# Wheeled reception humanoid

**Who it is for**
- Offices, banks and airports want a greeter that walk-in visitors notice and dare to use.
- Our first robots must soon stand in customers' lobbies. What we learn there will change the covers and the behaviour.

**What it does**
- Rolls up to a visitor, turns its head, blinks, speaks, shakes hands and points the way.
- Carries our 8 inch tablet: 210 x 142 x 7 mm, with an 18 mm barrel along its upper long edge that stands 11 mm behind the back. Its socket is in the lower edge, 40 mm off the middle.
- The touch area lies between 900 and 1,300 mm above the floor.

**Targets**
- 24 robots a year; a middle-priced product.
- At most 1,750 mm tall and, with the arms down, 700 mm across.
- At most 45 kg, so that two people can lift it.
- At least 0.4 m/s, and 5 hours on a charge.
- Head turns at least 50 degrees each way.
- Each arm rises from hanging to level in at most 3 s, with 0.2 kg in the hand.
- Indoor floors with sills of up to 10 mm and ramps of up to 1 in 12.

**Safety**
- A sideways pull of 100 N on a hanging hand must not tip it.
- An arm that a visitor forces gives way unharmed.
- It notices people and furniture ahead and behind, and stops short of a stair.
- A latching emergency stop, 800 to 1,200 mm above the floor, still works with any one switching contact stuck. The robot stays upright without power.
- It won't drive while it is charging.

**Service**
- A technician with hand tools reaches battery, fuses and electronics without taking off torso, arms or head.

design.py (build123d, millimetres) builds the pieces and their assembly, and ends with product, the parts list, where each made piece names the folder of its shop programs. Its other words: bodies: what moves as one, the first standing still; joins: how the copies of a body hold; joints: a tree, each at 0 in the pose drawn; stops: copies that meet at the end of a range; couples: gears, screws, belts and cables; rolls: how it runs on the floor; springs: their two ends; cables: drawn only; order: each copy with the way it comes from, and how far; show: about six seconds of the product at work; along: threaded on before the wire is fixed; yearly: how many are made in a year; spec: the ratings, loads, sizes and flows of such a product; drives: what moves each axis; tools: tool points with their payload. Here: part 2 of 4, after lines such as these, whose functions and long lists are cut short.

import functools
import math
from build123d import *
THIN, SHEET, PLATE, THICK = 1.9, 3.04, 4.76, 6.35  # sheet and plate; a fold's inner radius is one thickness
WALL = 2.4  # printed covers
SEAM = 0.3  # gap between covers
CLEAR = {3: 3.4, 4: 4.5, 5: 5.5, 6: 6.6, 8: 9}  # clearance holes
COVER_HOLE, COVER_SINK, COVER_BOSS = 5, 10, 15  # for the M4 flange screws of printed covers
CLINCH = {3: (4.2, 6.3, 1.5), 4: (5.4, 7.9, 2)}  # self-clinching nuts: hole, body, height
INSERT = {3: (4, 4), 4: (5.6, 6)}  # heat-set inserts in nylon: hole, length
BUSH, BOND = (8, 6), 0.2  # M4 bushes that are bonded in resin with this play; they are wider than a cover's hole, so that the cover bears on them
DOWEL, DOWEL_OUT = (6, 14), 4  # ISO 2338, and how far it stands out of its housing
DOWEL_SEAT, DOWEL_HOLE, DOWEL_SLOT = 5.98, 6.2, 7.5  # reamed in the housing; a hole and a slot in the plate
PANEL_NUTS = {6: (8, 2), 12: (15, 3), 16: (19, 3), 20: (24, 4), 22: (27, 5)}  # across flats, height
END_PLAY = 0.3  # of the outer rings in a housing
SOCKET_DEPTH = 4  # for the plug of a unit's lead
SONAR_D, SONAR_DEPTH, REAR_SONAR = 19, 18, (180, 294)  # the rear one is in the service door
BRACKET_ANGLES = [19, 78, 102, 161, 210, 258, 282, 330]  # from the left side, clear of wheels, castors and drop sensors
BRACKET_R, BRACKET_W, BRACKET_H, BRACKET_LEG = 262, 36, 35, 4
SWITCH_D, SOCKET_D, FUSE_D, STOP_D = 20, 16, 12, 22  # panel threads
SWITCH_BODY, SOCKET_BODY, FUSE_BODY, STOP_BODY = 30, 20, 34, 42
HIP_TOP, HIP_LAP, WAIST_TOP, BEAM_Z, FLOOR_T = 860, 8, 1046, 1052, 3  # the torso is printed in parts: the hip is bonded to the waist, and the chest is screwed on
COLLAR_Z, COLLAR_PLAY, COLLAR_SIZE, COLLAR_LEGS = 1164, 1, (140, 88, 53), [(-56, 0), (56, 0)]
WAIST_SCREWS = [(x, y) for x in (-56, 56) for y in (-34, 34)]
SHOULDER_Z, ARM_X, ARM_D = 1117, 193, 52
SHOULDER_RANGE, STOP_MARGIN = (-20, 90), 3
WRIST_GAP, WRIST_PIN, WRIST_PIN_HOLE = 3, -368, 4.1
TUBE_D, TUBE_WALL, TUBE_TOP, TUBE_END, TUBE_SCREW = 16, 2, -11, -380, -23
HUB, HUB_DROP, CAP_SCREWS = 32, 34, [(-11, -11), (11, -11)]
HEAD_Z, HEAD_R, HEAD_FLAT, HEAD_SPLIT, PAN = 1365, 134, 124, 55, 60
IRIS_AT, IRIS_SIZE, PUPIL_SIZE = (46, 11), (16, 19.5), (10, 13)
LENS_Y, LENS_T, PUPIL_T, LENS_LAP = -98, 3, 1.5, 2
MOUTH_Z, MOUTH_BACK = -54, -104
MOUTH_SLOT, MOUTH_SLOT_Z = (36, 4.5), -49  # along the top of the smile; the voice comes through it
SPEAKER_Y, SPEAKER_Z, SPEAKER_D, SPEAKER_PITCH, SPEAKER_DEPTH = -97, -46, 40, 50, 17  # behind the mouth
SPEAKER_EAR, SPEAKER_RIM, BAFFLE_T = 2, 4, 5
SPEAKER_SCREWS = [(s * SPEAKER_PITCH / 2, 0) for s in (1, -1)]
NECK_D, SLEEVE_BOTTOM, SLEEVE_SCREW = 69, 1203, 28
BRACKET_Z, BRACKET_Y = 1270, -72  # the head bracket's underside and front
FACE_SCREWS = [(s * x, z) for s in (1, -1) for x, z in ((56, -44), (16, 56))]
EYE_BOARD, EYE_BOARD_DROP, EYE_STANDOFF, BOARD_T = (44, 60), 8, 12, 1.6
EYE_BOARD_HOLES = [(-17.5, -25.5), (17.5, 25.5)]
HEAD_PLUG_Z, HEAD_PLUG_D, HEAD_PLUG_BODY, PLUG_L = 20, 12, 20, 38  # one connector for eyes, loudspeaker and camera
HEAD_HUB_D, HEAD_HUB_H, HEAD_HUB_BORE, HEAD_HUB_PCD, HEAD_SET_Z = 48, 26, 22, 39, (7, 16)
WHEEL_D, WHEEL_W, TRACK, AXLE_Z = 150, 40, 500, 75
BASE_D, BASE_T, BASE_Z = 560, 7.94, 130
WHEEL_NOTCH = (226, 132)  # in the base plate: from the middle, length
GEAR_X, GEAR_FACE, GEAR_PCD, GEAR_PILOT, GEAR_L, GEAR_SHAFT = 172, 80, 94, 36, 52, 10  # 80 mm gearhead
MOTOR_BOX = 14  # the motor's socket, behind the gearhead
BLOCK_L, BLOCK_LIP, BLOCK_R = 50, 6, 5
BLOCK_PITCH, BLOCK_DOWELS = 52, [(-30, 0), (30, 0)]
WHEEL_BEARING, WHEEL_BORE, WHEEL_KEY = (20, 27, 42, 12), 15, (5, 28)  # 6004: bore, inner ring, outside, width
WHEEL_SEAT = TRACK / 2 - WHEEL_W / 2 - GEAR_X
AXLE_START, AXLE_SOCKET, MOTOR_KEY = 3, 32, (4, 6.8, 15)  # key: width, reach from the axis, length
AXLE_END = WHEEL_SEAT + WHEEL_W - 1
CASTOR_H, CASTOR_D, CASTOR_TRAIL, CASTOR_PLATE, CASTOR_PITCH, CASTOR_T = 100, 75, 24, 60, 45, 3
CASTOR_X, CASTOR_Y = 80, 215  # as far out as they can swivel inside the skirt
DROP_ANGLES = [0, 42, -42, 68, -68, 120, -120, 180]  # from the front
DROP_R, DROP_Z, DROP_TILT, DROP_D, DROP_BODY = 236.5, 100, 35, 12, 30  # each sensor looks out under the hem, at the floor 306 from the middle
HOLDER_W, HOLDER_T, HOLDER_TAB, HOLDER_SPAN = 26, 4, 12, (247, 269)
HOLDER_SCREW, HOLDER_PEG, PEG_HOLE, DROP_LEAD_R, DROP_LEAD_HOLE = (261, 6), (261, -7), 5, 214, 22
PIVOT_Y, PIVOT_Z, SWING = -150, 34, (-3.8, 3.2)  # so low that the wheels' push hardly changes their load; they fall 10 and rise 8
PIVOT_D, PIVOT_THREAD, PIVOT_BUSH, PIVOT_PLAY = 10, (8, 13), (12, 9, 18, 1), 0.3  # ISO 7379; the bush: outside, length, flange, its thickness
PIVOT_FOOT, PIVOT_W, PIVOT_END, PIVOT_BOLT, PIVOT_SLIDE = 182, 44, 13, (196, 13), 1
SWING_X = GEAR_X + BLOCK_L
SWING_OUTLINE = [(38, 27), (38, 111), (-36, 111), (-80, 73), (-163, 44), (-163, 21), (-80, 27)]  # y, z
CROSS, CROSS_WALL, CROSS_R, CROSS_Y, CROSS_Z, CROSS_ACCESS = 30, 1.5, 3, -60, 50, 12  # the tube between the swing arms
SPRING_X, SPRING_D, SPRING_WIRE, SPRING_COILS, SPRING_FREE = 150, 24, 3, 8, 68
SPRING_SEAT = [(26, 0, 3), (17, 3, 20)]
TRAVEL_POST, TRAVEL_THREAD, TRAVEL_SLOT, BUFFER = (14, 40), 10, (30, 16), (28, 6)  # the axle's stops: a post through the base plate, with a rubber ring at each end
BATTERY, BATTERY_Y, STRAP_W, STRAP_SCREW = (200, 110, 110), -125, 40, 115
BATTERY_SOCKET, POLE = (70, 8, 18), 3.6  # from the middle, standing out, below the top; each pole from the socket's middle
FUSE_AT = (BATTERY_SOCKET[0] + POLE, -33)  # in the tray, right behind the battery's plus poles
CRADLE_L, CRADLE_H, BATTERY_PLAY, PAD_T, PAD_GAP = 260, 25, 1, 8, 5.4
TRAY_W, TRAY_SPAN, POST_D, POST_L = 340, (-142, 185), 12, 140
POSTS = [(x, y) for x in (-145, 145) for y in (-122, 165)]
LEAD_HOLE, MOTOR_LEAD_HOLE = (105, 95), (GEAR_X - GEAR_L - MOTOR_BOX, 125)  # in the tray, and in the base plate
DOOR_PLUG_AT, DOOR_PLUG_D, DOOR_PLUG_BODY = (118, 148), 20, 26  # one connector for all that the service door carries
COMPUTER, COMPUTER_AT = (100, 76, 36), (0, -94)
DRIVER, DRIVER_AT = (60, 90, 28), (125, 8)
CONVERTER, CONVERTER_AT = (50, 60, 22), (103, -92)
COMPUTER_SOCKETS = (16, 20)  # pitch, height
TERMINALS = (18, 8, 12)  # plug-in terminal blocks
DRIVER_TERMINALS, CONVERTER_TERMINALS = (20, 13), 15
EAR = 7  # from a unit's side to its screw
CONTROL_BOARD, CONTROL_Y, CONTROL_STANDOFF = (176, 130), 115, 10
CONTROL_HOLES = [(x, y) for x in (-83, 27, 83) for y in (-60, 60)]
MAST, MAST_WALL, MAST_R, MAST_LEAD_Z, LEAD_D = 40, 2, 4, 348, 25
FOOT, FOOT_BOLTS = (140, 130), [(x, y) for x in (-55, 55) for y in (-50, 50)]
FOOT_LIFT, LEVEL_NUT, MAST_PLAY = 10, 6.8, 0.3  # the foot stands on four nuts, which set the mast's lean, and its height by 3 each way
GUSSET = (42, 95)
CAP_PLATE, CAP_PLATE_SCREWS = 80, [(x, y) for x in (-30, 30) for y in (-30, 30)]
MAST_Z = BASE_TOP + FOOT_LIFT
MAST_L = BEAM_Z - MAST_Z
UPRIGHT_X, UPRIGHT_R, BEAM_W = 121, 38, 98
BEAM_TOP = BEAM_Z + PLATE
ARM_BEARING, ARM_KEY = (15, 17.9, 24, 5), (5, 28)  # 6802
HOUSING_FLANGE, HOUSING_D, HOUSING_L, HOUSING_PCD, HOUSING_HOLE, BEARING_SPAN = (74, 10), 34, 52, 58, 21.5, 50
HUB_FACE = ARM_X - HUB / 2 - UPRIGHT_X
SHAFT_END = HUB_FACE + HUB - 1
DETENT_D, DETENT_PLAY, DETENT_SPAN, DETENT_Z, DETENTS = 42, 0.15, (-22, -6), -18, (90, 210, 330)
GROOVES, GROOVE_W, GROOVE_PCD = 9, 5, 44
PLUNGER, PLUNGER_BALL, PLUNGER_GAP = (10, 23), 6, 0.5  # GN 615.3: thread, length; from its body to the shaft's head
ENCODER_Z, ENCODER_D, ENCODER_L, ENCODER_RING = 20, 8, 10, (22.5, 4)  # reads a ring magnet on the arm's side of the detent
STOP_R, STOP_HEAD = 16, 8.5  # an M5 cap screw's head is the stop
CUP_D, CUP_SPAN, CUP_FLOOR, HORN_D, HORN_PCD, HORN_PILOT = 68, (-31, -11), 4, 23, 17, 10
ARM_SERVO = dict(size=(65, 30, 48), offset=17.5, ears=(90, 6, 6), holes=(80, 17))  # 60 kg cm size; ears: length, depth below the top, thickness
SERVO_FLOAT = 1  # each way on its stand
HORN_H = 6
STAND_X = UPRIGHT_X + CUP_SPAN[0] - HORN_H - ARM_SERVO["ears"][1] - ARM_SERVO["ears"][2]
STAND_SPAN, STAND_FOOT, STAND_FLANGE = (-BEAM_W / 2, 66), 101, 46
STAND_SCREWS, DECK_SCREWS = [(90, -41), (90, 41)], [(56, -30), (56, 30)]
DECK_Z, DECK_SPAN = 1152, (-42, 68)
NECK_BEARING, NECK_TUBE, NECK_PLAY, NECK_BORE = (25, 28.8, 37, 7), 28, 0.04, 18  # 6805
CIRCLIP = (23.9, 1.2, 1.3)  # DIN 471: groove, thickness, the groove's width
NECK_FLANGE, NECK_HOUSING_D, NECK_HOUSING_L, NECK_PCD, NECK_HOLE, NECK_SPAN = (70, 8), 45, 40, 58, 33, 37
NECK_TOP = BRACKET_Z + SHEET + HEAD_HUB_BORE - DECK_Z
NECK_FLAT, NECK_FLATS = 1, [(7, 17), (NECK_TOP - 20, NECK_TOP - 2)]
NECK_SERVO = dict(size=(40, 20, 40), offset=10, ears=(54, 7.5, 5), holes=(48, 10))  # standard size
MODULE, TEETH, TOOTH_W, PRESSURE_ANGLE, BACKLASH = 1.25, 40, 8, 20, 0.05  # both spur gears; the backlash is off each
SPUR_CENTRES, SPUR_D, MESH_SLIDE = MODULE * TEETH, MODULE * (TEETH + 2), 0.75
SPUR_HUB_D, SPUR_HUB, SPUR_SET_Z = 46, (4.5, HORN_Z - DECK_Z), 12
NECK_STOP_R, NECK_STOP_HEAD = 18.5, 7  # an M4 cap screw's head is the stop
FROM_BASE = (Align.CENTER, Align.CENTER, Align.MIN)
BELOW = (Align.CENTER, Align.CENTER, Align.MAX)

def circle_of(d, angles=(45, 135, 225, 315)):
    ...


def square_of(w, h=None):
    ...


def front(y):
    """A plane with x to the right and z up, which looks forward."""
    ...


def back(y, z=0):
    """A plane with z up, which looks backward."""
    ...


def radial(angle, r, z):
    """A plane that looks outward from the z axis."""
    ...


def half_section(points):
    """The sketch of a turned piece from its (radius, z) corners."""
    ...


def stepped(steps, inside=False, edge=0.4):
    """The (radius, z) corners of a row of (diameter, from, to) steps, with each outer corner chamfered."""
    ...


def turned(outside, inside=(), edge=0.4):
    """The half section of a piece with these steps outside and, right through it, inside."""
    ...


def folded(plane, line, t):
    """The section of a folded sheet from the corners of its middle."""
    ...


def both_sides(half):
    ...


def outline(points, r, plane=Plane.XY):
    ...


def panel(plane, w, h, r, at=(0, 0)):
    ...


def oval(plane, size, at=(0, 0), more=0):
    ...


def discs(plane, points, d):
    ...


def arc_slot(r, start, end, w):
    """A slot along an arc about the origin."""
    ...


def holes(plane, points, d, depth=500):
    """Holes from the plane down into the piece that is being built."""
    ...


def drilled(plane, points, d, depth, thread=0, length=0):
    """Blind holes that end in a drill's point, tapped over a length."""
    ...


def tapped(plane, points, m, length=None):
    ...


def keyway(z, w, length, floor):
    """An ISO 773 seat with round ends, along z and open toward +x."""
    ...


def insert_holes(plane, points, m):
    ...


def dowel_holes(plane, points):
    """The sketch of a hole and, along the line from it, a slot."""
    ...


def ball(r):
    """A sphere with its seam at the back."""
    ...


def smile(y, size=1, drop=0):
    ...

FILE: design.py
def make_eye_lens():
    with BuildPart() as part:
        extrude(oval(Plane.XY, IRIS_SIZE, more=LENS_LAP), LENS_T)
    return part.part


def make_pupil():
    """Masks the middle of the lit lens; the hole in it is the eye's glint."""
    with BuildPart() as part:
        extrude(oval(Plane.XY, PUPIL_SIZE), PUPIL_T)
        holes(Plane.XY.offset(PUPIL_T), [(2.5, 6)], 5)
    return part.part


SPEAKER = Plane((0, SPEAKER_Y, SPEAKER_Z), (1, 0, 0), (0, -1, 0))


def make_mouth():
    """Its back is the loudspeaker's baffle, with a shallow chamber that opens into the slot."""
    baffle, seat = SPEAKER.offset(SPEAKER_RIM), SPEAKER.offset(SPEAKER_EAR)
    with BuildPart() as flange:
        extrude(smile(MOUTH_BACK, 1.2), 40, dir=(0, -1, 0))
        add(ball(HEAD_R - WALL), mode=Mode.INTERSECT)
    with BuildPart() as part:
        extrude(smile(MOUTH_BACK), 40, dir=(0, -1, 0))
        add(ball(HEAD_R + 0.5), mode=Mode.INTERSECT)
        add(flange.part)
        loft([smile(-111, 0.62, -1), smile(-117, 0.82), smile(-133, 0.94)], mode=Mode.SUBTRACT)
        with BuildSketch(baffle):
            Circle(SPEAKER_D / 2 + 2)
            SlotCenterToCenter(SPEAKER_PITCH, 12)
        extrude(amount=BAFFLE_T)
        extrude(discs(seat, SPEAKER_SCREWS, 9), SPEAKER_RIM - SPEAKER_EAR)
        extrude(discs(baffle, [(0, 0)], SPEAKER_D - 4), BAFFLE_T / 2, mode=Mode.SUBTRACT)
        with BuildSketch(baffle):
            with Locations((0, MOUTH_SLOT_Z - SPEAKER_Z)):
                SlotOverall(*MOUTH_SLOT)
        extrude(amount=40, mode=Mode.SUBTRACT)
        insert_holes(seat.reverse(), SPEAKER_SCREWS, 3)
    return part.part


def make_neck_sleeve():
    r, bottom = NECK_D / 2, SLEEVE_BOTTOM - BRACKET_Z
    with BuildPart() as part:
        revolve(half_section([(r, bottom), (r, -0.6), (r - 0.6, 0), (HEAD_HUB_D / 2, 0), (HEAD_HUB_D / 2, -4), (r - WALL, -4), (r - WALL, bottom)]))
        holes(Plane.XY, [(-SLEEVE_SCREW, 0), (SLEEVE_SCREW, 0)], CLEAR[3], 5)
    return part.part


# Base and frame

CASTOR_SPOTS = [(s * CASTOR_X, y) for y in (-CASTOR_Y, CASTOR_Y) for s in (1, -1)]
CASTOR_HOLES = square_of(CASTOR_PITCH)
CASTOR_BOLTS = [(x + u, y + v) for x, y in CASTOR_SPOTS for u, v in CASTOR_HOLES]
STRAP_SCREWS = [(-STRAP_SCREW, BATTERY_Y), (STRAP_SCREW, BATTERY_Y)]
SKIRT_SCREWS = circle_of(2 * BRACKET_R, (BRACKET_ANGLES[4], BRACKET_ANGLES[7]))
LEAD_HOLES, MOTOR_LEAD_HOLES, FUSE_HOLES, SPRING_SPOTS, TRAVEL_SPOTS = (
    [(x, y), (-x, y)] for x, y in (LEAD_HOLE, MOTOR_LEAD_HOLE, FUSE_AT, (SPRING_X, CROSS_Y), (GEAR_X + BLOCK_L / 2, 0)))
PIVOT_BOLTS = [(s * PIVOT_BOLT[0], PIVOT_Y + way * PIVOT_BOLT[1]) for s in (1, -1) for way in (1, -1)]


def by_drop_sensors(point):
    """A point of the holder that lies on +x, turned to each drop sensor."""
    return [tuple(Vector(point).rotate(Axis.Z, angle - 90))[:2] for angle in DROP_ANGLES]


BASE_HOLES = [(CASTOR_BOLTS + PIVOT_BOLTS + SPRING_SPOTS, CLEAR[6]), (POSTS, CLEAR[5]), (by_drop_sensors(HOLDER_PEG), PEG_HOLE)]
BASE_THREADS = [(FOOT_BOLTS, 8), (STRAP_SCREWS, 6), (SKIRT_SCREWS + by_drop_sensors(HOLDER_SCREW), 4)]


def make_base_plate():
    with BuildPart() as part:
        with BuildSketch() as plate:
            Circle(BASE_D / 2)
            # notches for the drive wheels, and slots for the axle's stops
            with GridLocations(BASE_D, 1, 2, 1):
                RectangleRounded(BASE_D - 2 * WHEEL_NOTCH[0], WHEEL_NOTCH[1], 8, mode=Mode.SUBTRACT)
            fillet([v for v in plate.vertices() if abs(v.X) > TRACK / 2], 4)
            with Locations(*TRAVEL_SPOTS):
                SlotOverall(*TRAVEL_SLOT, rotation=90, mode=Mode.SUBTRACT)
        extrude(amount=BASE_T)
        top = Plane.XY.offset(BASE_T)
        holes(top, MOTOR_LEAD_HOLES, LEAD_D)
        holes(top, by_drop_sensors((DROP_LEAD_R, 0)), DROP_LEAD_HOLE)
        for points, d in BASE_HOLES + BASE_THREADS:
            holes(top, points, d)
    return part.part


DROP_SEAT = Plane(Pos(DROP_R, 0, DROP_Z) * Rot(0, 180 - DROP_TILT, 0))


def make_drop_sensor_holder():
    """Hangs under the base plate by a screw and a peg, and tilts its sensor outward."""
    (wall, end), rise = HOLDER_SPAN, math.tan(math.radians(DROP_TILT))
    low, high = ((p.X, p.Z) for p in (DROP_SEAT.from_local_coords((HOLDER_TAB, 0, -z)) for z in (0, HOLDER_T)))
    section = [low, high, (wall, high[1] + (wall - high[0]) * rise), (wall, BASE_Z), (end, BASE_Z), (end, BASE_Z - HOLDER_T),
               (wall + HOLDER_T, BASE_Z - HOLDER_T), (wall + HOLDER_T, low[1] + (wall + HOLDER_T - low[0]) * rise)]
    top = Plane.XY.offset(BASE_Z)
    with BuildPart() as part:
        extrude(outline(section, 1, Plane.XZ), HOLDER_W / 2, both=True)
        extrude(discs(top, [HOLDER_PEG], PEG_HOLE - SEAM), HOLDER_T)
        chamfer(part.faces().sort_by(Axis.Z)[-1].edges(), 0.5)
        holes(top, [HOLDER_SCREW], CLEAR[4], HOLDER_T)
        holes(DROP_SEAT, [(0, 0)], DROP_D + 0.5, HOLDER_T)
    return part.part


BLOCK_SCREWS, BLOCK_TOP = square_of(BLOCK_PITCH), AXLE_Z + GEAR_FACE / 2
DOWEL_DRILL, DOWEL_DEPTH = 5.8, DOWEL[1] - DOWEL_OUT


def make_wheel_housing():
    """Takes the gearhead's pilot and both wheel bearings in one bore."""
    with BuildPart() as part:
        extrude(panel(Plane.XY, GEAR_FACE, GEAR_FACE, BLOCK_R), BLOCK_L)
        face = Plane.XY.offset(BLOCK_L)
        holes(face, [(0, 0)], GEAR_PILOT)
        holes(face, [(0, 0)], WHEEL_BEARING[2], BLOCK_L - BLOCK_LIP + END_PLAY)
        for end in (0, -1):
            chamfer(part.faces().sort_by(Axis.Z)[end].inner_wires()[0].edges(), 0.4)
        tapped(face, BLOCK_SCREWS, 6)
        drilled(face, BLOCK_DOWELS, DOWEL_DRILL, DOWEL_DEPTH + 2, DOWEL_SEAT, DOWEL_DEPTH)
        tapped(Plane.YX, circle_of(GEAR_PCD), 5)
        tapped(back(GEAR_FACE / 2), [(0, BLOCK_L / 2)], 6, TRAVEL_THREAD)
    return part.part


def make_swing_arm():
    """Carries a wheel housing and keeps its bearings in. The seats of the bushes are reamed in line after welding."""
    face = Plane.XY.offset(PLATE)
    hub = face.shift_origin((0, AXLE_Z, PLATE))
    with BuildPart() as part:
        extrude(outline(SWING_OUTLINE, 10), PLATE, dir=(0, 0, 1))
        holes(hub, [(0, 0)], GEAR_PILOT)
        holes(hub, BLOCK_SCREWS, CLEAR[6])
        extrude(dowel_holes(hub, BLOCK_DOWELS), -PLATE, mode=Mode.SUBTRACT)
        extrude(panel(face, CROSS + MAST_PLAY, CROSS + MAST_PLAY, CROSS_R, (CROSS_Y, CROSS_Z)), -PLATE, mode=Mode.SUBTRACT)
        holes(face, [(PIVOT_Y, PIVOT_Z)], PIVOT_BUSH[0])
    return part.part


CROSS_L, CROSS_HOLES = 2 * (SWING_X + PLATE), [(x, 0) for x, _ in SPRING_SPOTS]


def make_cross_tube():
    """Goes through both swing arms and is welded to them. With the whole robot on one wheel it lets that wheel rise less than 1 above the other."""
    with BuildPart() as part:
        extrude(panel(Plane.YZ, CROSS, CROSS, CROSS_R), CROSS_L / 2, both=True)
        extrude(panel(Plane.YZ, CROSS - 2 * CROSS_WALL, CROSS - 2 * CROSS_WALL, CROSS_R - CROSS_WALL), CROSS_L / 2, both=True, mode=Mode.SUBTRACT)
        holes(Plane.XY.offset(CROSS / 2), CROSS_HOLES, CLEAR[6])
        holes(Plane.XY, CROSS_HOLES, CROSS_ACCESS)
    return part.part


AXLE = [(26, AXLE_START, BLOCK_LIP), (WHEEL_BEARING[0], BLOCK_LIP, WHEEL_SEAT - 1), (WHEEL_BORE - 0.02, WHEEL_SEAT - 1, AXLE_END)]
AXLE_RELIEF = (14, AXLE_START + MOTOR_KEY[2], 3)  # room for the chips of the keyway: diameter, from, width
WHEEL_KEY_Z = WHEEL_SEAT + WHEEL_W / 2


def make_axle():
    with BuildPart() as part:
        revolve(turned(AXLE))
        drilled(Plane.YX.offset(-AXLE_START), [(0, 0)], GEAR_SHAFT, AXLE_SOCKET)
        chamfer(part.faces().sort_by(Axis.Z)[0].inner_wires()[0].edges(), 0.4)
        holes(Plane.XY.offset(AXLE_RELIEF[1] + AXLE_RELIEF[2]), [(0, 0)], AXLE_RELIEF[0], AXLE_RELIEF[2])
        with Locations((0, 0, AXLE_START)):
            Box(MOTOR_KEY[1], MOTOR_KEY[0], MOTOR_KEY[2], align=(Align.MIN, Align.CENTER, Align.MIN), mode=Mode.SUBTRACT)
        keyway(WHEEL_KEY_Z, *WHEEL_KEY, WHEEL_BORE / 2 - 3)
        tapped(Plane.XY.offset(AXLE_END), [(0, 0)], 6)
    return part.part


# Spacers between bearings: outside, bore, length
AXLE_SLEEVE = (26, WHEEL_BEARING[0] + 0.1, BLOCK_L - BLOCK_LIP - 2 * WHEEL_BEARING[3])
AXLE_RING = (26, WHEEL_BEARING[0] + 0.1, WHEEL_SEAT - BLOCK_L)
ARM_SLEEVE = (18, ARM_BEARING[0] + 0.1, BEARING_SPAN - 2 * ARM_BEARING[3])
ARM_RING = (18, ARM_BEARING[0] + 0.1, HUB_FACE - BEARING_SPAN)
NECK_SPACER = (28.5, NECK_BEARING[0] + 0.1, NECK_SPAN - 2 * NECK_BEARING[3])
NECK_OUTER_SPACER = (NECK_BEARING[2] - 0.1, NECK_HOLE, NECK_SPACER[2])


def spacer(d, bore, length):
    with BuildPart() as part:
        revolve(half_section(stepped([(d, 0, length)], edge=0.2) + stepped([(bore, 0, length)], True, 0.2)[::-1]))
    return part.part


def make_axle_sleeve():
    return spacer(*AXLE_SLEEVE)


def make_axle_ring():
    return spacer(*AXLE_RING)


def make_shoulder_sleeve():
    return spacer(*ARM_SLEEVE)


def make_shoulder_ring():
    return spacer(*ARM_RING)


def make_neck_spacer():
    return spacer(*NECK_SPACER)


def make_neck_outer_spacer():
    return spacer(*NECK_OUTER_SPACER)


# Folded pieces: the plane of the section, the corners of its middle, the thickness
PIVOT_FACE = SWING_X - PIVOT_BUSH[3] - PIVOT_PLAY
PIVOT_FOLD = (Plane.XZ, [(PIVOT_FOOT - 1, BASE_Z - PLATE / 2), (PIVOT_FACE - PLATE / 2, BASE_Z - PLATE / 2), (PIVOT_FACE - PLATE / 2, PIVOT_Z - PIVOT_END - 1)], PLATE)
CRADLE_FOLD = (Plane.YZ, both_sides([(BATTERY[1] / 2 + BATTERY_PLAY + THIN / 2, z) for z in (THIN / 2, CRADLE_H)]), THIN)
STRAP_X, STRAP_ROOF = BATTERY[0] / 2 + BATTERY_PLAY + THIN / 2, BATTERY[2] + PAD_GAP
STRAP_FOLD = (Plane.XZ, both_sides([(STRAP_X, STRAP_ROOF + THIN / 2), (STRAP_X, THIN / 2), (CRADLE_L / 2, THIN / 2)]), THIN)
TRAY_FOLD = (Plane.YZ, [(TRAY_SPAN[0], -14), (TRAY_SPAN[0], THIN / 2), (TRAY_SPAN[1], THIN / 2), (TRAY_SPAN[1], -14)], THIN)
BEAM_FOLD = (Plane.XZ, both_sides([(UPRIGHT_X - PLATE / 2, z) for z in (BEAM_Z + PLATE / 2, SHOULDER_Z + UPRIGHT_R + 1)]), PLATE)
STAND_FOLD = (Plane.XZ, [(STAND_FLANGE, DECK_Z - SHEET / 2), (STAND_X - SHEET / 2, DECK_Z - SHEET / 2), (STAND_X - SHEET / 2, BEAM_TOP + SHEET / 2), (STAND_FOOT, BEAM_TOP + SHEET / 2)], SHEET)
BRACKET_FLOOR = BRACKET_Z - HEAD_Z
HEAD_FOLD = (Plane.YZ, [(34, BRACKET_FLOOR + SHEET / 2), (BRACKET_Y + SHEET / 2, BRACKET_FLOOR + SHEET / 2), (BRACKET_Y + SHEET / 2, 70)], SHEET)


def make_pivot_bracket():
    """Slides on its bolts until the flange of the bush has its play."""
    w, shoulder, end = PIVOT_W / 2, BASE_Z - 30, PIVOT_Z - PIVOT_END
    with BuildPart() as part:
        extrude(folded(*PIVOT_FOLD), w, both=True)
        side = [(w, BASE_Z + 20), (w, shoulder), (PIVOT_END, end)]
        extrude(outline(side + [(-y, z) for y, z in side[::-1]], 10, Plane.YZ), SWING_X, both=True, mode=Mode.INTERSECT)
        extrude(panel(Plane.XY, 100, PIVOT_W, 5, (PIVOT_FOOT + 50, 0)), BASE_Z, mode=Mode.INTERSECT)
        holes(Plane.YZ.offset(PIVOT_FACE), [(0, PIVOT_Z)], PIVOT_THREAD[0] + 0.2)
        with BuildSketch(Plane.XY.offset(BASE_Z)):
            with Locations((PIVOT_BOLT[0], 0)), GridLocations(1, 2 * PIVOT_BOLT[1], 1, 2):
                SlotCenterToCenter(2 * PIVOT_SLIDE, CLEAR[6])
        extrude(amount=-PLATE, mode=Mode.SUBTRACT)
    return part.part


SPRING_Z = CROSS_Z + CROSS / 2 + SPRING_SEAT[0][2]
SPRING_L = BASE_Z - SPRING_SEAT[0][2] - SPRING_Z


def make_spring_seat():
    with BuildPart() as part:
        revolve(turned(SPRING_SEAT))
        tapped(Plane.YX, [(0, 0)], 6)
    return part.part


def make_axle_spring():
    with BuildPart() as part:
        Cylinder(SPRING_D / 2, SPRING_L, align=FROM_BASE)
        Cylinder(SPRING_D / 2 - SPRING_WIRE, SPRING_L, align=FROM_BASE, mode=Mode.SUBTRACT)
    return part.part


TRAY_POST = [(POST_D, 0, POST_L)]


def make_tray_post():
    with BuildPart() as part:
        revolve(turned(TRAY_POST))
        tapped(Plane.XY.offset(POST_L), [(0, 0)], 5)
        tapped(Plane.YX, [(0, 0)], 5)
    return part.part


def make_battery_tray():
    with BuildPart() as part:
        extrude(folded(*CRADLE_FOLD), CRADLE_L / 2, both=True)
        extrude(panel(Plane.XZ, CRADLE_L, 2 * CRADLE_H - 1, 5), 100, both=True, mode=Mode.INTERSECT)
        holes(Plane.XY.offset(THIN), [(x, 0) for x, _ in STRAP_SCREWS], CLEAR[6])
    return part.part


def make_battery_strap():
    with BuildPart() as part:
        extrude(folded(*STRAP_FOLD), STRAP_W / 2, both=True)
        extrude(panel(Plane.XY, CRADLE_L - 4, STRAP_W, 5), 200, mode=Mode.INTERSECT)
        holes(Plane.XY.offset(THIN), [(x, 0) for x, _ in STRAP_SCREWS], CLEAR[6])
    return part.part


def make_battery_pad():
    with BuildPart() as part:
        extrude(panel(Plane.XY, BATTERY[0] - 30, STRAP_W - 4, 4), PAD_T)
    return part.part


COMPUTER_SCREWS = [(COMPUTER_AT[0] + s * (COMPUTER[0] / 2 + EAR), COMPUTER_AT[1]) for s in (1, -1)]
UNIT_SCREWS = COMPUTER_SCREWS + [(side * at[0], at[1] + s * (size[1] / 2 + EAR)) for size, at in ((DRIVER, DRIVER_AT), (CONVERTER, CONVERTER_AT)) for side in (1, -1) for s in (1, -1)]
CONTROL_POSTS = [(x, y + CONTROL_Y) for x, y in CONTROL_HOLES]


def make_electronics_tray():
    with BuildPart() as part:
        extrude(folded(*TRAY_FOLD), TRAY_W / 2, both=True)
        extrude(panel(Plane.XZ, TRAY_W, 27, 4), 200, both=True, mode=Mode.INTERSECT)
        top = Plane.XY.offset(THIN)
        extrude(panel(top, CAP_PLATE + 10, CAP_PLATE + 10, 8), -THIN, mode=Mode.SUBTRACT)
        holes(top, LEAD_HOLES, LEAD_D, THIN)
        holes(top, [DOOR_PLUG_AT], DOOR_PLUG_D + 0.5, THIN)
        holes(top, FUSE_HOLES, FUSE_D + 0.5, THIN)
        holes(top, POSTS, CLEAR[5], THIN)
        holes(top, UNIT_SCREWS, CLINCH[4][0], THIN)
        holes(top, CONTROL_POSTS, CLINCH[3][0], THIN)
    return part.part


def make_mast():
    with BuildPart() as part:
        extrude(panel(Plane.XY, MAST, MAST, MAST_R), MAST_L)
        extrude(panel(Plane.XY, MAST - 2 * MAST_WALL, MAST - 2 * MAST_WALL, MAST_R - MAST_WALL), MAST_L, mode=Mode.SUBTRACT)
        holes(back(MAST / 2, MAST_LEAD_Z - MAST_Z), [(0, 0)], LEAD_D)
    return part.part


def mast_socket():
    """The tube goes through foot and cap, and is welded flush with their outer faces."""
    extrude(panel(Plane.XY, MAST + MAST_PLAY, MAST + MAST_PLAY, MAST_R), THICK, mode=Mode.SUBTRACT)


def make_mast_foot():
    with BuildPart() as part:
        extrude(panel(Plane.XY, *FOOT, 12), THICK)
        holes(Plane.XY.offset(THICK), FOOT_BOLTS, CLEAR[8])
        mast_socket()
    return part.part


def make_gusset():
    w, h = GUSSET
    with BuildPart() as part:
        with BuildSketch():
            Polygon((6, 0), (w, 0), (w, 8), (8, h), (0, h), (0, 6), align=None)
        extrude(amount=SHEET)
    return part.part


def make_mast_cap():
    with BuildPart() as part:
        extrude(panel(Plane.XY, CAP_PLATE, CAP_PLATE, 8), THICK)
        holes(Plane.XY.offset(THICK), CAP_PLATE_SCREWS, 6)
        mast_socket()
    return part.part


# Shoulders

BEAM_NUTS = [(s * x, y) for s in (1, -1) for x, y in STAND_SCREWS]
HOUSING_DOWELS = circle_of(HOUSING_PCD, (0, 180))


def stop_notch(r, head, limits):
    """The way of a stop screw's head about the origin, from straight down; it meets the ends a margin past each limit of the range."""
    start, end = (270 + a + math.copysign(STOP_MARGIN - math.degrees(0.5 / r), a) for a in limits)
    return arc_slot(r, start, end, head + 1)


def make_shoulder_beam():
    """Its uprights keep the inner bearings in, and have the notches of the stop screws. 100 N sideways on a hand bends them to 135 MPa."""
    waist, neck, axis = BEAM_W / 2, UPRIGHT_R, (0, SHOULDER_Z)
    backward, forward = SHOULDER_RANGE
    slot = stop_notch(STOP_R, STOP_HEAD, (-forward, -backward)) + arc_slot(HOUSING_HOLE / 2, 270 - forward, 270 - backward, 5)
    with BuildPart() as part:
        extrude(folded(*BEAM_FOLD), waist, both=True)
        half = [(STAND_FOOT, waist), (STAND_FOOT + 10, neck), (UPRIGHT_X + 10, neck)]
        plan = both_sides(half) + [(x, -y) for x, y in both_sides(half)[::-1]]
        extrude(outline(plan, 4, Plane.XY.offset(BEAM_Z)), 200, dir=(0, 0, 1), mode=Mode.INTERSECT)
        with BuildSketch(Plane.YZ):
            with Locations(axis):
                Rectangle(BEAM_W, 2 * UPRIGHT_R, align=(Align.CENTER, Align.MIN))
                Circle(UPRIGHT_R, mode=Mode.SUBTRACT)
                Circle(HOUSING_HOLE / 2)
                with Locations(*circle_of(HOUSING_PCD)):
                    Circle(CLEAR[6] / 2)
                add(slot)
                add(dowel_holes(Plane.XY, HOUSING_DOWELS))
        extrude(amount=150, both=True, mode=Mode.SUBTRACT)
        top = Plane.XY.offset(BEAM_TOP)
        holes(top, [(0, 0)], LEAD_D)
        holes(top, CAP_PLATE_SCREWS, CLEAR[6])
        holes(top, WAIST_SCREWS, COVER_HOLE)
        holes(top, BEAM_NUTS, CLINCH[4][0])
    return part.part


HOUSING = [(HOUSING_FLANGE[0], 0, HOUSING_FLANGE[1]), (HOUSING_D, HOUSING_FLANGE[1], HOUSING_L + 0.5)]
HOUSING_BORE = [(ARM_BEARING[2], 0, BEARING_SPAN + END_PLAY), (HOUSING_HOLE, BEARING_SPAN + END_PLAY, HOUSING_L + 0.5)]
ENCODER_SEAT, ENCODER_THREAD = radial(180, HOUSING_D / 2, ENCODER_Z), (HOUSING_D - ARM_BEARING[2]) / 2


def make_shoulder_housing():
    with BuildPart() as part:
        revolve(turned(HOUSING, HOUSING_BORE))
        holes(Plane.XY.offset(HOUSING_FLANGE[1]), circle_of(HOUSING_PCD), 6)
        holes(Plane.XY.offset(HOUSING_FLANGE[1]), HOUSING_DOWELS, DOWEL_SEAT)
        holes(ENCODER_SEAT, [(0, 0)], ENCODER_D, HOUSING_D / 2)
    return part.part


ARM_SHAFT = [(DETENT_D - DETENT_PLAY, *DETENT_SPAN), (17.8, DETENT_SPAN[1], 0), (ARM_BEARING[0] - 0.01, 0, SHAFT_END)]
ARM_KEY_Z = HUB_FACE + HUB / 2 - 1
GROOVE_ANGLES = [DETENTS[0] + 360 / GROOVES * k for k in range(GROOVES)]


def make_shoulder_shaft():
    """Its head centres the cup, and has the hardened grooves of the overload detent and the thread of the stop screw."""
    with BuildPart() as part:
        revolve(turned(ARM_SHAFT))
        keyway(ARM_KEY_Z, *ARM_KEY, ARM_BEARING[0] / 2 - 3)
        tapped(Plane.XY.offset(SHAFT_END), [(0, 0)], 5)
        holes(Plane.XY.offset(DETENT_SPAN[1]), circle_of(GROOVE_PCD, GROOVE_ANGLES), GROOVE_W)
        holes(Plane.XY.offset(DETENT_SPAN[1]), [(0, -STOP_R)], 5)
    return part.part


CUP = [(CUP_D, *CUP_SPAN)]
CUP_BORE = [(HORN_PILOT, CUP_SPAN[0], CUP_SPAN[0] + CUP_FLOOR), (DETENT_D, CUP_SPAN[0] + CUP_FLOOR, CUP_SPAN[1])]


def make_detent_cup():
    """Screwed to the servo's horn. Three plungers of 74 N on 47 degree edges at a radius of 22.8 slip at 5.5 N m, and at 6.7 with the friction of grease:
    above the drive's peak of 5. So the servo gives way to a visitor's hand, and only a jerk clicks the arm on, by 40 degrees."""
    with BuildPart() as part:
        revolve(turned(CUP, CUP_BORE))
        holes(Plane.XY, circle_of(HORN_PCD), CLEAR[3])
        for angle in DETENTS:
            holes(radial(angle, CUP_D / 2, DETENT_Z), [(0, 0)], PLUNGER[0], 16)
    return part.part


def servo_holes(servo):
    """The holes in a servo's ears, about its output."""
    return [(x + servo["offset"], y) for x, y in square_of(*servo["holes"])]


def make_servo_stand():
    """The servo floats in its window until the cup has centred it on the shaft; its screws go in last, from inside, where an angled key has 100 of room."""
    with BuildPart() as part:
        extrude(folded(*STAND_FOLD), 100, both=True)
        extrude(panel(Plane.XY.offset(BEAM_Z), STAND_FOOT - STAND_FLANGE - 1, STAND_SPAN[1] - STAND_SPAN[0], 4, ((STAND_FOOT + STAND_FLANGE) / 2, sum(STAND_SPAN) / 2)), 200, mode=Mode.INTERSECT)
        web = Plane((STAND_X, 0, SHOULDER_Z), (0, 1, 0), (1, 0, 0))
        extrude(panel(web, *(v + 2 * SERVO_FLOAT for v in ARM_SERVO["size"][:2]), 1.5, (ARM_SERVO["offset"], 0)), -SHEET, mode=Mode.SUBTRACT)
        holes(web, servo_holes(ARM_SERVO), 4 + 2 * SERVO_FLOAT, SHEET)
        holes(Plane.XY.offset(BEAM_TOP + SHEET), STAND_SCREWS, CLEAR[4], SHEET)
        holes(Plane.XY.offset(DECK_Z), DECK_SCREWS, CLINCH[4][0], SHEET)
    return part.part


HUB_KEYWAY, HUB_R = ARM_BEARING[0] / 2 + 2.3, 4


def make_arm_hub():
    with BuildPart() as part:
        extrude(panel(Plane.YZ, HUB, HUB / 2 + HUB_DROP, HUB_R, (0, (HUB / 2 - HUB_DROP) / 2)), HUB / 2, both=True)
        outer = Plane.YZ.offset(HUB / 2)
        holes(outer, [(0, 0)], ARM_BEARING[0])
        for end in (0, -1):
            chamfer(part.faces().sort_by(Axis.X)[end].inner_wires()[0].edges(), 0.4)
        Box(HUB, HUB_KEYWAY, ARM_KEY[0], align=(Align.CENTER, Align.MIN, Align.CENTER), mode=Mode.SUBTRACT)
        tapped(outer, CAP_SCREWS, 4)
        holes(Plane.XY.offset(TUBE_TOP), [(0, 0)], TUBE_D + 0.06)
        chamfer(part.faces().sort_by(Axis.Z)[0].inner_wires()[0].edges(), 0.4)
        holes(outer, [(0, TUBE_SCREW)], 4, HUB / 2)
        holes(Plane.YZ, [(0, TUBE_SCREW)], CLEAR[4])
    return part.part


def make_arm_tube():
    with BuildPart() as part:
        extrude(discs(Plane.XY.offset(TUBE_END), [(0, 0)], TUBE_D), TUBE_TOP - TUBE_END)
        holes(Plane.XY, [(0, 0)], TUBE_D - 2 * TUBE_WALL)
        holes(Plane.YZ.offset(TUBE_D), [(0, TUBE_SCREW)], 4.2)
        holes(Plane.YZ.offset(TUBE_D), [(0, WRIST_PIN)], WRIST_PIN_HOLE)
    return part.part


# Neck, about the underside of its deck

DECK_HOLES = [(s * x, y) for s in (1, -1) for x, y in DECK_SCREWS]
NECK_SERVO_HOLES = [(x, y + SPUR_CENTRES) for x, y in servo_holes(NECK_SERVO)]
NECK_DOWELS = circle_of(NECK_PCD, (0, 180))

def make_neck_deck():
    """The notch in its bore ends the travel of the neck's stop screw. The servo slides on its screws, which are reached from below, to set the mesh."""
    notch = stop_notch(NECK_STOP_R, NECK_STOP_HEAD, (-PAN, PAN))
    with BuildPart() as part:
        with BuildSketch():
            with Locations((0, sum(DECK_SPAN) / 2)):
                RectangleRounded(2 * STAND_X, DECK_SPAN[1] - DECK_SPAN[0], 10)
            Circle(NECK_HOLE / 2, mode=Mode.SUBTRACT)
            add(notch, mode=Mode.SUBTRACT)
            add(dowel_holes(Plane.XY, NECK_DOWELS), mode=Mode.SUBTRACT)
            with Locations((NECK_SERVO["offset"], SPUR_CENTRES)):
                RectangleRounded(NECK_SERVO["size"][0] + 1.2, NECK_SERVO["size"][1] + 2.2, 1.5, mode=Mode.SUBTRACT)
            with Locations(*NECK_SERVO_HOLES):
                SlotCenterToCenter(2 * MESH_SLIDE, CLEAR[3], 90, mode=Mode.SUBTRACT)
        extrude(amount=SHEET)
        top = Plane.XY.offset(SHEET)
        holes(top, DECK_HOLES + circle_of(NECK_PCD), CLEAR[4])
        holes(top, COLLAR_LEGS, 5.8)
    return part.part


NECK_HOUSING = [(NECK_HOUSING_D, -NECK_HOUSING_L, -NECK_FLANGE[1]), (NECK_FLANGE[0], -NECK_FLANGE[1], 0)]
NECK_HOUSING_BORE = [(NECK_HOLE, -NECK_HOUSING_L, -NECK_SPAN - END_PLAY), (NECK_BEARING[2], -NECK_SPAN - END_PLAY, 0)]


def make_neck_housing():
    with BuildPart() as part:
        revolve(turned(NECK_HOUSING, NECK_HOUSING_BORE))
        holes(Plane.XY, circle_of(NECK_PCD), 4, NECK_FLANGE[1])
        holes(Plane.XY, NECK_DOWELS, DOWEL_SEAT, NECK_FLANGE[1])
    return part.part


NECK_SHAFT = [(NECK_BEARING[0] - 0.01, -NECK_SPAN - 4, 0), (NECK_TUBE - NECK_PLAY, 0, NECK_TOP)]
CIRCLIP_Z = -NECK_SPAN - 0.05 - CIRCLIP[2]


def make_neck_shaft():
    with BuildPart() as part:
        revolve(turned(NECK_SHAFT, [(NECK_BORE, NECK_SHAFT[0][1], NECK_TOP)]))
        revolve(half_section([(CIRCLIP[0] / 2, CIRCLIP_Z), (20, CIRCLIP_Z), (20, CIRCLIP_Z + CIRCLIP[2]), (CIRCLIP[0] / 2, CIRCLIP_Z + CIRCLIP[2])]), mode=Mode.SUBTRACT)
        for low, high in NECK_FLATS:
            with Locations((0, NECK_TUBE / 2 - NECK_FLAT, low)):
                Box(NECK_TUBE, 5, high - low, align=(Align.CENTER, Align.MIN, Align.MIN), mode=Mode.SUBTRACT)
    return part.part


def tooth_gaps(z):
    """The gaps of an involute spur gear, with a tooth on the x axis."""
    pitch, angle = MODULE * TEETH / 2, math.radians(PRESSURE_ANGLE)
    base, root = pitch * math.cos(angle), pitch - 1.25 * MODULE
    involute = lambda a: math.tan(a) - a
    half = lambda r: (math.pi * MODULE / 2 + BACKLASH) / 2 / pitch - involute(angle) + involute(math.acos(base / r))
    upper = [Vector(r * math.cos(half(r)), r * math.sin(half(r))) for r in (base + 0.4, pitch, SPUR_D / 2 + 0.2)]
    lower = [Vector(p.X, -p.Y) for p in upper]
    with BuildSketch() as gap:
        with BuildLine():
            ThreePointArc(*upper)
            ThreePointArc(*lower)
            ThreePointArc(upper[0], (root, 0), lower[0])
            Line(upper[-1], lower[-1])
        make_face()
    with BuildSketch(Plane.XY.offset(z)) as gaps:
        with PolarLocations(0, TEETH, 180 / TEETH):
            add(gap.sketch)
    return gaps.sketch


NECK_GEAR = [(SPUR_HUB_D, *SPUR_HUB), (SPUR_D, SPUR_HUB[1], SPUR_HUB[1] + TOOTH_W)]
NECK_GEAR_BORE = [(NECK_TUBE, SPUR_HUB[0], SPUR_HUB[1] + TOOTH_W)]


def make_neck_gear():
    with BuildPart() as part:
        revolve(turned(NECK_GEAR, NECK_GEAR_BORE))
        extrude(tooth_gaps(SPUR_HUB[1]), TOOTH_W, mode=Mode.SUBTRACT)
        holes(radial(90, SPUR_HUB_D / 2, SPUR_SET_Z), [(0, 0)], 5, 12)
        tapped(Plane.YX.offset(-SPUR_HUB[0]), [(-NECK_STOP_R, 0)], 4)
    return part.part


SERVO_GEAR = [(SPUR_D, 0, TOOTH_W)]
SERVO_GEAR_BORE = [(HORN_PILOT, 0, CUP_FLOOR), (27, CUP_FLOOR, TOOTH_W)]


def make_servo_gear():
    """Runs greased. Unlike a belt, the mesh puts no load on the servo's output while the head stands."""
    with BuildPart() as part:
        revolve(turned(SERVO_GEAR, SERVO_GEAR_BORE))
        extrude(tooth_gaps(0), TOOTH_W, mode=Mode.SUBTRACT)
        holes(Plane.XY.offset(CUP_FLOOR), circle_of(HORN_PCD), CLEAR[3])
    return part.part


HEAD_HUB = [(HEAD_HUB_D, 0, HEAD_HUB_H)]
HEAD_HUB_INSIDE = [(NECK_TUBE, 0, HEAD_HUB_BORE), (NECK_BORE + 2, HEAD_HUB_BORE, HEAD_HUB_H)]


def make_head_hub():
    with BuildPart() as part:
        revolve(turned(HEAD_HUB, HEAD_HUB_INSIDE))
        tapped(Plane.YX, circle_of(HEAD_HUB_PCD), 4)
        for z in HEAD_SET_Z:
            holes(radial(90, HEAD_HUB_D / 2, z), [(0, 0)], 5, 12)
    return part.part


EYE_BOARDS_AT = [(s * IRIS_AT[0], IRIS_AT[1] - EYE_BOARD_DROP) for s in (1, -1)]
EYE_POSTS = [(x + u, z + v) for x, z in EYE_BOARDS_AT for u, v in EYE_BOARD_HOLES]
SLEEVE_SCREWS = [(-SLEEVE_SCREW, 0), (SLEEVE_SCREW, 0)]


def make_head_bracket():
    with BuildPart() as part:
        extrude(folded(*HEAD_FOLD), 80, both=True)
        extrude(outline(both_sides([(26, 66), (71, 40), (71, -54), (36, -82), (36, -110)]), 6, Plane.XZ), 100, both=True, mode=Mode.INTERSECT)
        face, floor = front(BRACKET_Y), Plane.XY.offset(BRACKET_FLOOR + SHEET)
        holes(face, FACE_SCREWS, CLEAR[4], SHEET)
        holes(face, EYE_POSTS, CLINCH[3][0], SHEET)
        extrude(panel(face, 36, 64, 12, (0, -32)), -SHEET, mode=Mode.SUBTRACT)
        holes(face, [(0, HEAD_PLUG_Z)], HEAD_PLUG_D + 0.5, SHEET)
        holes(floor, [(0, 0)], NECK_TUBE + 0.6, SHEET)
        holes(floor, circle_of(HEAD_HUB_PCD), CLEAR[4], SHEET)
        holes(floor, SLEEVE_SCREWS, CLINCH[3][0], SHEET)
    return part.part


# Boards

def board(size, points):
    with BuildPart() as part:
        extrude(panel(Plane.XY, *size, 2), BOARD_T)
        holes(Plane.XY.offset(BOARD_T), points, 3.2)
    return part.part


def make_control_board():
    return board(CONTROL_BOARD, CONTROL_HOLES)


def make_eye_board():
    return board(EYE_BOARD, EYE_BOARD_HOLES)


# Bought parts, drawn simply

def socket(top, flats):
    """The key's hexagon in a screw."""
    with BuildSketch(Plane.XY.offset(top)) as hexagon:
        RegularPolygon(flats / 2, 6, major_radius=False)
    extrude(hexagon.sketch, -0.55 * flats, mode=Mode.SUBTRACT)


@functools.cache
def make_cap_screw(m, length):
    """ISO 4762."""
    head, flats = {3: (5.5, 2.5), 4: (7, 3), 5: (8.5, 4), 6: (10, 5), 8: (13, 6)}[m]
    with BuildPart() as part:
        Cylinder(head / 2, m, align=FROM_BASE)
        Cylinder(m / 2, length, align=BELOW)
        socket(m, flats)
    return part.part


@functools.cache
def make_button_screw(m, length):
    """ISO 7380."""
    head, high, flats = {3: (5.7, 1.65, 2), 4: (7.6, 2.2, 2.5), 5: (9.5, 2.75, 3), 6: (10.5, 3.3, 4)}[m]
    with BuildPart() as part:
        revolve(half_section([(0, high), (0.26 * head, high), (0.44 * head, 0.45 * high), (head / 2, 0.15 * high), (head / 2, 0), (m / 2, 0), (m / 2, -length), (0, -length)]))
        socket(high, flats * 0.85)
    return part.part


@functools.cache
def make_flange_screw():
    """ISO 7380-2, M4 x 10."""
    with BuildPart() as part:
        add(make_button_screw(4, 10))
        Cylinder(9.4 / 2, 0.8, align=FROM_BASE)
    return part.part


@functools.cache
def make_pivot_screw():
    """ISO 7379, with its shoulder on z = 0."""
    m, length = PIVOT_THREAD
    with BuildPart() as part:
        revolve(turned([(m, -length, 0), (PIVOT_D - 0.03, 0, 10), (16, 10, 17)], edge=0.2))
        socket(17, 5)
    return part.part


@functools.cache
def make_pivot_bush():
    """Its flange lies under z = 0, and it is 0.04 over its seat."""
    d, length, flange, t = PIVOT_BUSH
    with BuildPart() as part:
        revolve(turned([(flange, -t, 0), (d + 0.04, 0, length - t)], [(PIVOT_D + 0.03, -t, length - t)], 0.3))
    return part.part


@functools.cache
def make_hex_bolt(m, length):
    """ISO 4017."""
    flats, height = {8: (13, 5.3)}[m]
    with BuildPart() as part:
        with BuildSketch():
            RegularPolygon(flats / 2, 6, major_radius=False)
        extrude(amount=height)
        Cylinder(m / 2, length, align=BELOW)
    return part.part


@functools.cache
def make_countersunk_screw(m, length):
    """ISO 10642."""
    with BuildPart() as part:
        revolve(half_section([(0, 0), (1.12 * m, 0), (m / 2, -0.62 * m), (m / 2, -length), (0, -length)]))
        socket(0, 2.5)
    return part.part


@functools.cache
def make_set_screw(m, length):
    """ISO 4026."""
    with BuildPart() as part:
        revolve(half_section([(0, 0), (m / 2, 0), (m / 2, 0.6 - length), (m / 2 - 0.6, -length), (0, -length)]))
        socket(0, m / 2)
    return part.part


@functools.cache
def make_nut(m, flats, height):
    with BuildPart() as part:
        with BuildSketch():
            RegularPolygon(flats / 2, 6, major_radius=False)
            Circle(m / 2, mode=Mode.SUBTRACT)
        extrude(amount=height)
    return part.part


def make_panel_nut(d):
    return make_nut(d, *PANEL_NUTS[d])


@functools.cache
def make_ring(d, bore, height, start=0):
    """A washer, spacer, insert or standoff."""
    with BuildPart() as part:
        revolve(half_section([(bore / 2, start), (d / 2, start), (d / 2, start + height), (bore / 2, start + height)]))
    return part.part


def make_insert(m):
    hole, length = INSERT[m]
    return make_ring(hole, m, length, -length)


def make_bush():
    d, length = BUSH
    return make_ring(d, 4, length, -length)


@functools.cache
def make_clinch_nut(m):
    hole, body, height = CLINCH[m]
    with BuildPart() as part:
        revolve(half_section([(m / 2, -0.9), (hole / 2, -0.9), (hole / 2, 0), (body / 2, 0), (body / 2, height), (m / 2, height)]))
    return part.part


@functools.cache
def make_pin(d, length):
    with BuildPart() as part:
        revolve(turned([(d, 0, length)]))
    return part.part


def make_inner_ring(bearing):
    bore, between, _, width = bearing
    return make_ring(between, bore, width)


def make_outer_ring(bearing):
    _, between, outside, width = bearing
    return make_ring(outside, between + 0.1, width)


@functools.cache
def make_key(w, length):
    """ISO 773, form A, along z and standing out toward +x."""
    with BuildPart() as part:
        with BuildSketch(Plane.YZ):
            SlotOverall(length - 0.1, w, rotation=90)
        extrude(amount=w)
    return part.part


@functools.cache
def make_clip(d, groove, t, mouth):
    with BuildPart() as part:
        with BuildSketch():
            Circle(d / 2)
            Circle(groove / 2, mode=Mode.SUBTRACT)
            Rectangle(d, mouth, align=(Align.MIN, Align.CENTER), mode=Mode.SUBTRACT)
        extrude(amount=t)
    return part.part


@functools.cache
def make_gearmotor():
    """Gearhead, brushless motor and encoder cap, behind the mounting face."""
    with BuildPart() as part:
        extrude(panel(Plane.XY, GEAR_FACE, GEAR_FACE, 6), -GEAR_L)
        revolve(turned([(50, -GEAR_L - 70, -GEAR_L - 52), (GEAR_FACE - 4, -GEAR_L - 52, -GEAR_L), (GEAR_PILOT - 0.06, -GEAR_L, AXLE_START - 0.5)]))
        with Locations((GEAR_FACE / 2, 0, -GEAR_L - MOTOR_BOX)):
            Box(10, 18, 18)
        holes(Plane.XY, circle_of(GEAR_PCD), CLEAR[5])
        holes(Plane.XY.offset(AXLE_START), [(0, 0)], GEAR_SHAFT + 0.1, AXLE_START + 15)
    return part.part


@functools.cache
def make_gearmotor_shaft():
    with BuildPart() as part:
        revolve(turned([(GEAR_SHAFT - 0.02, -14.9, 32)]))
        with Locations((0, 0, AXLE_START + 1)):
            Box(MOTOR_KEY[1] - 0.3, MOTOR_KEY[0] - 0.02, MOTOR_KEY[2] - 2, align=(Align.MIN, Align.CENTER, Align.MIN))
    return part.part


@functools.cache
def make_drive_wheel():
    r, w = WHEEL_D / 2, WHEEL_W
    with BuildPart() as part:
        with BuildSketch(Plane.XZ) as section:
            Polygon((WHEEL_BORE / 2, 0), (20, 0), (22, 14), (r - 24, 14), (r - 22, 1), (r, 1), (r, w - 1), (r - 22, w - 1), (r - 24, w - 14), (22, w - 14), (20, w), (WHEEL_BORE / 2, w), align=None)
            fillet(section.vertices().group_by(Axis.X)[-1], 10)
        revolve()
        Box(HUB_KEYWAY, WHEEL_KEY[0], w, align=(Align.MIN, Align.CENTER, Align.MIN), mode=Mode.SUBTRACT)
    return part.part


@functools.cache
def make_castor_plate():
    with BuildPart() as part:
        extrude(panel(Plane.XY.offset(CASTOR_H), CASTOR_PLATE, CASTOR_PLATE, 6), -CASTOR_T)
        extrude(discs(Plane.XY.offset(CASTOR_H - CASTOR_T), [(0, 0)], 16), -9)
        holes(Plane.XY.offset(CASTOR_H), CASTOR_HOLES, CLEAR[6])
    return part.part


@functools.cache
def make_castor_fork():
    top, axle = CASTOR_H - CASTOR_T - 0.1, (CASTOR_TRAIL, CASTOR_D / 2)
    with BuildPart() as part:
        extrude(outline([(-16, top - 10), (16, top - 10), (CASTOR_TRAIL + 12, axle[1] - 9), (CASTOR_TRAIL - 8, axle[1] - 9)], 5, Plane.YZ), 15.5, both=True)
        Box(26, 200, 2 * top - 30, mode=Mode.SUBTRACT)
        extrude(discs(Plane.XY.offset(top), [(0, 0)], 46), -14)
        extrude(discs(Plane.YZ, [axle], 8), 17, both=True)
        holes(Plane.XY.offset(top), [(0, 0)], 16.1, 9)
    return part.part


@functools.cache
def make_castor_wheel():
    with BuildPart() as part:
        with BuildSketch(Plane.XZ) as section:
            Polygon((4.05, -12.9), (10, -12.9), (12, -6), (26, -6), (28, -12), (CASTOR_D / 2, -12), (CASTOR_D / 2, 12), (28, 12), (26, 6), (12, 6), (10, 12.9), (4.05, 12.9), align=None)
            fillet(section.vertices().group_by(Axis.X)[-1], 7)
        revolve()
    return part.part


def lead_socket(plane):
    """The keyed socket for the plug of a unit's lead, sunk in the face that the plane lies on."""
    with BuildSketch(plane) as mouth:
        Rectangle(7, 4)
        Rectangle(2, 2.8, align=(Align.CENTER, Align.MIN))
    extrude(mouth.sketch, -SOCKET_DEPTH, mode=Mode.SUBTRACT)


def underside(depth, x=0):
    return Plane((x, 0, -depth), (1, 0, 0), (0, 0, -1))


ARM_SERVO_SOCKETS = [Plane((x, -ARM_SERVO["size"][1] / 2, -34), (1, 0, 0), (0, -1, 0)) for x in (0, -9)]  # the bus comes in at one and goes on at the other
NECK_SERVO_SOCKET = underside(NECK_SERVO["size"][2], 22)


def make_servo(servo, m, *sockets):
    """The case, below z = 0, with its output on the z axis and tapped ears."""
    (length, width, height), (span, drop, t), centre = servo["size"], servo["ears"], (servo["offset"], 0)
    with BuildPart() as part:
        extrude(panel(Plane.XY, length, width, 2, centre), -height)
        extrude(panel(Plane.XY.offset(-drop), span, width, 2, centre), -t)
        holes(Plane.XY, servo_holes(servo), m)
        holes(Plane.XY, [(0, 0)], 8.1, 8)
        for plane in sockets:
            lead_socket(plane)
    return part.part


@functools.cache
def make_servo_horn():
    """The output shaft with its round horn and pilot."""
    with BuildPart() as part:
        revolve(turned([(8, -7.9, HORN_H - 4), (HORN_D, HORN_H - 4, HORN_H), (HORN_PILOT - 0.05, HORN_H, HORN_H + 2)]))
        holes(Plane.XY.offset(HORN_H), circle_of(HORN_PCD), 3, 4)
    return part.part


PLUNGER_R = (DETENT_D - DETENT_PLAY) / 2 + PLUNGER_GAP + PLUNGER[1]


@functools.cache
def make_plunger():
    """Its ball sits on the edges of a groove, pressed in by 0.4 of its 2 mm stroke; it climbs 1.1 more to slip."""
    d, length = PLUNGER
    rim = (DETENT_D - DETENT_PLAY) / 2
    edge = ((GROOVE_PCD / 2) ** 2 + rim ** 2 - (GROOVE_W / 2) ** 2) / GROOVE_PCD
    centre = edge + math.sqrt((PLUNGER_BALL / 2) ** 2 - rim ** 2 + edge ** 2)
    with BuildPart() as part:
        revolve(turned([(d, -length, 0)]))
        with Locations((0, 0, centre - PLUNGER_R)):
            Sphere(PLUNGER_BALL / 2)
        socket(0, d / 2)
    return part.part


@functools.cache
def make_encoder():
    with BuildPart() as part:
        with BuildSketch():
            RegularPolygon(5.5, 6, major_radius=False)
        extrude(amount=ENCODER_L)
        Cylinder(ENCODER_D / 2, ENCODER_THREAD, align=BELOW)
        lead_socket(Plane.XY.offset(ENCODER_L))
    return part.part


def make_battery():
    with BuildPart() as part:
        Box(*BATTERY, align=FROM_BASE)
        fillet(part.edges(), 5)
        # the sockets for its load and charge leads
        x, out, drop = BATTERY_SOCKET
        with Locations((0, (BATTERY[1] + out) / 2, BATTERY[2] - drop)), GridLocations(2 * x, 1, 2, 1):
            Box(16, out, 9)
    return part.part


def unit_case(size, along_x, fins):
    """A unit's case with cooling fins, on a base with two screw ears."""
    w, d, h = size
    ears = [(s * (w / 2 + EAR), 0) if along_x else (0, s * (d / 2 + EAR)) for s in (1, -1)]
    with BuildPart() as part:
        extrude(panel(Plane.XY, w, d, 3), h)
        with BuildSketch():
            SlotCenterPoint((0, 0), ears[0], 12)
        extrude(amount=2)
        holes(Plane.XY.offset(2), ears, CLEAR[4])
        with Locations((0, 0, h)), GridLocations(w / (fins + 1), 1, fins, 1):
            Box(w / (fins + 1) / 2, d, 7, align=BELOW, mode=Mode.SUBTRACT)
    return part.part


def make_computer():
    w, d, h = COMPUTER
    with BuildPart() as part:
        add(unit_case(COMPUTER, True, 11))
        # the fan on the fins, and the sockets, which face forward with free room for their plugs
        extrude(panel(Plane.XY.offset(h), 42, 42, 4), 10)
        with BuildSketch(Plane.XY.offset(h + 10)):
            Circle(19)
            Circle(8, mode=Mode.SUBTRACT)
        extrude(amount=-8, mode=Mode.SUBTRACT)
        with Locations((0, -d / 2, COMPUTER_SOCKETS[1])), GridLocations(COMPUTER_SOCKETS[0], 1, 6, 1):
            Box(12.5, 6, 5.5, mode=Mode.SUBTRACT)
    return part.part


@functools.cache
def make_wheel_driver():
    with BuildPart() as part:
        add(unit_case(DRIVER, False, 7))
        # plug-in terminal blocks for the supply, the signals and the motor
        x, z = DRIVER_TERMINALS
        with Locations((0, (DRIVER[1] + TERMINALS[1]) / 2, z)), GridLocations(2 * x, 1, 2, 1):
            Box(*TERMINALS)
        with Locations((0, DRIVER[1] / 2 + 1.5, z + 3)):
            Box(16, 3, 6)
    return part.part


@functools.cache
def make_converter():
    with BuildPart() as part:
        add(unit_case(CONVERTER, False, 6))
        with Locations((-(CONVERTER[0] + TERMINALS[1]) / 2, 0, 0)), GridLocations(1, 2 * CONVERTER_TERMINALS, 1, 2):
            Box(*TERMINALS, rotation=(0, 0, 90), align=FROM_BASE)
    return part.part


@functools.cache
def make_sonar():
    with BuildPart() as part:
        revolve(half_section([(0, 1.2), (7.5, 1.2), (7.5, 0.6), (8.5, 0.6), (8.5, 1.8), (10.5, 1.8), (13, 0.5), (13, 0), (SONAR_D / 2 - 0.1, 0), (SONAR_D / 2 - 0.1, -9), (8, -10), (8, -SONAR_DEPTH), (0, -SONAR_DEPTH)]))
        lead_socket(underside(SONAR_DEPTH))
    return part.part


PANEL_THREAD = 14


def panel_part(d, head, body):
    """A part for a panel hole: its head's half section above the panel, its thread and its body below."""
    with BuildPart() as part:
        revolve(half_section([*head, (d / 2, 0), (d / 2, -PANEL_THREAD), (d / 2 - 1, -PANEL_THREAD), (d / 2 - 1, -body), (0, -body)]))
    return part.part


def make_main_switch():
    with BuildPart() as part:
        add(panel_part(SWITCH_D, [(0, 3), (11, 3), (12.5, 1.5), (12.5, 0)], SWITCH_BODY))
        extrude(panel(Plane.XY.offset(3), 5, 18, 2), 6)
    return part.part


def make_charge_socket():
    return panel_part(SOCKET_D, [(0, -2), (6.5, -2), (6.5, 5), (8, 5), (8, 2), (9.5, 2), (9.5, 0)], SOCKET_BODY)


def make_fuse_holder():
    return panel_part(FUSE_D, [(0, 8), (5.5, 8), (6, 3), (7.5, 3), (7.5, 0)], FUSE_BODY)


@functools.cache
def make_stop_button():
    with BuildPart() as part:
        add(panel_part(STOP_D, [(0, 24), (10, 23.3), (17, 21), (19, 18), (19, 15), (10, 14), (10, 8), (14.5, 8), (14.5, 0)], STOP_BODY))
        lead_socket(underside(STOP_BODY))
    return part.part


@functools.cache
def make_drop_sensor():
    with BuildPart() as part:
        add(panel_part(DROP_D, [(0, 3), (5, 3), (5, 4), (8, 4), (8, 0)], DROP_BODY))
        lead_socket(underside(DROP_BODY))
    return part.part


def make_connector(d, body):
    """A keyed panel socket with its plug in it: flange, coupling ring and grip."""
    r = d / 2
    return panel_part(d, [(0, PLUG_L), (r, PLUG_L), (r + 1, 16), (r + 1.5, 16), (r + 1.5, 5), (r, 5), (r, 3), (r + 2.5, 3), (r + 2.5, 0)], body)
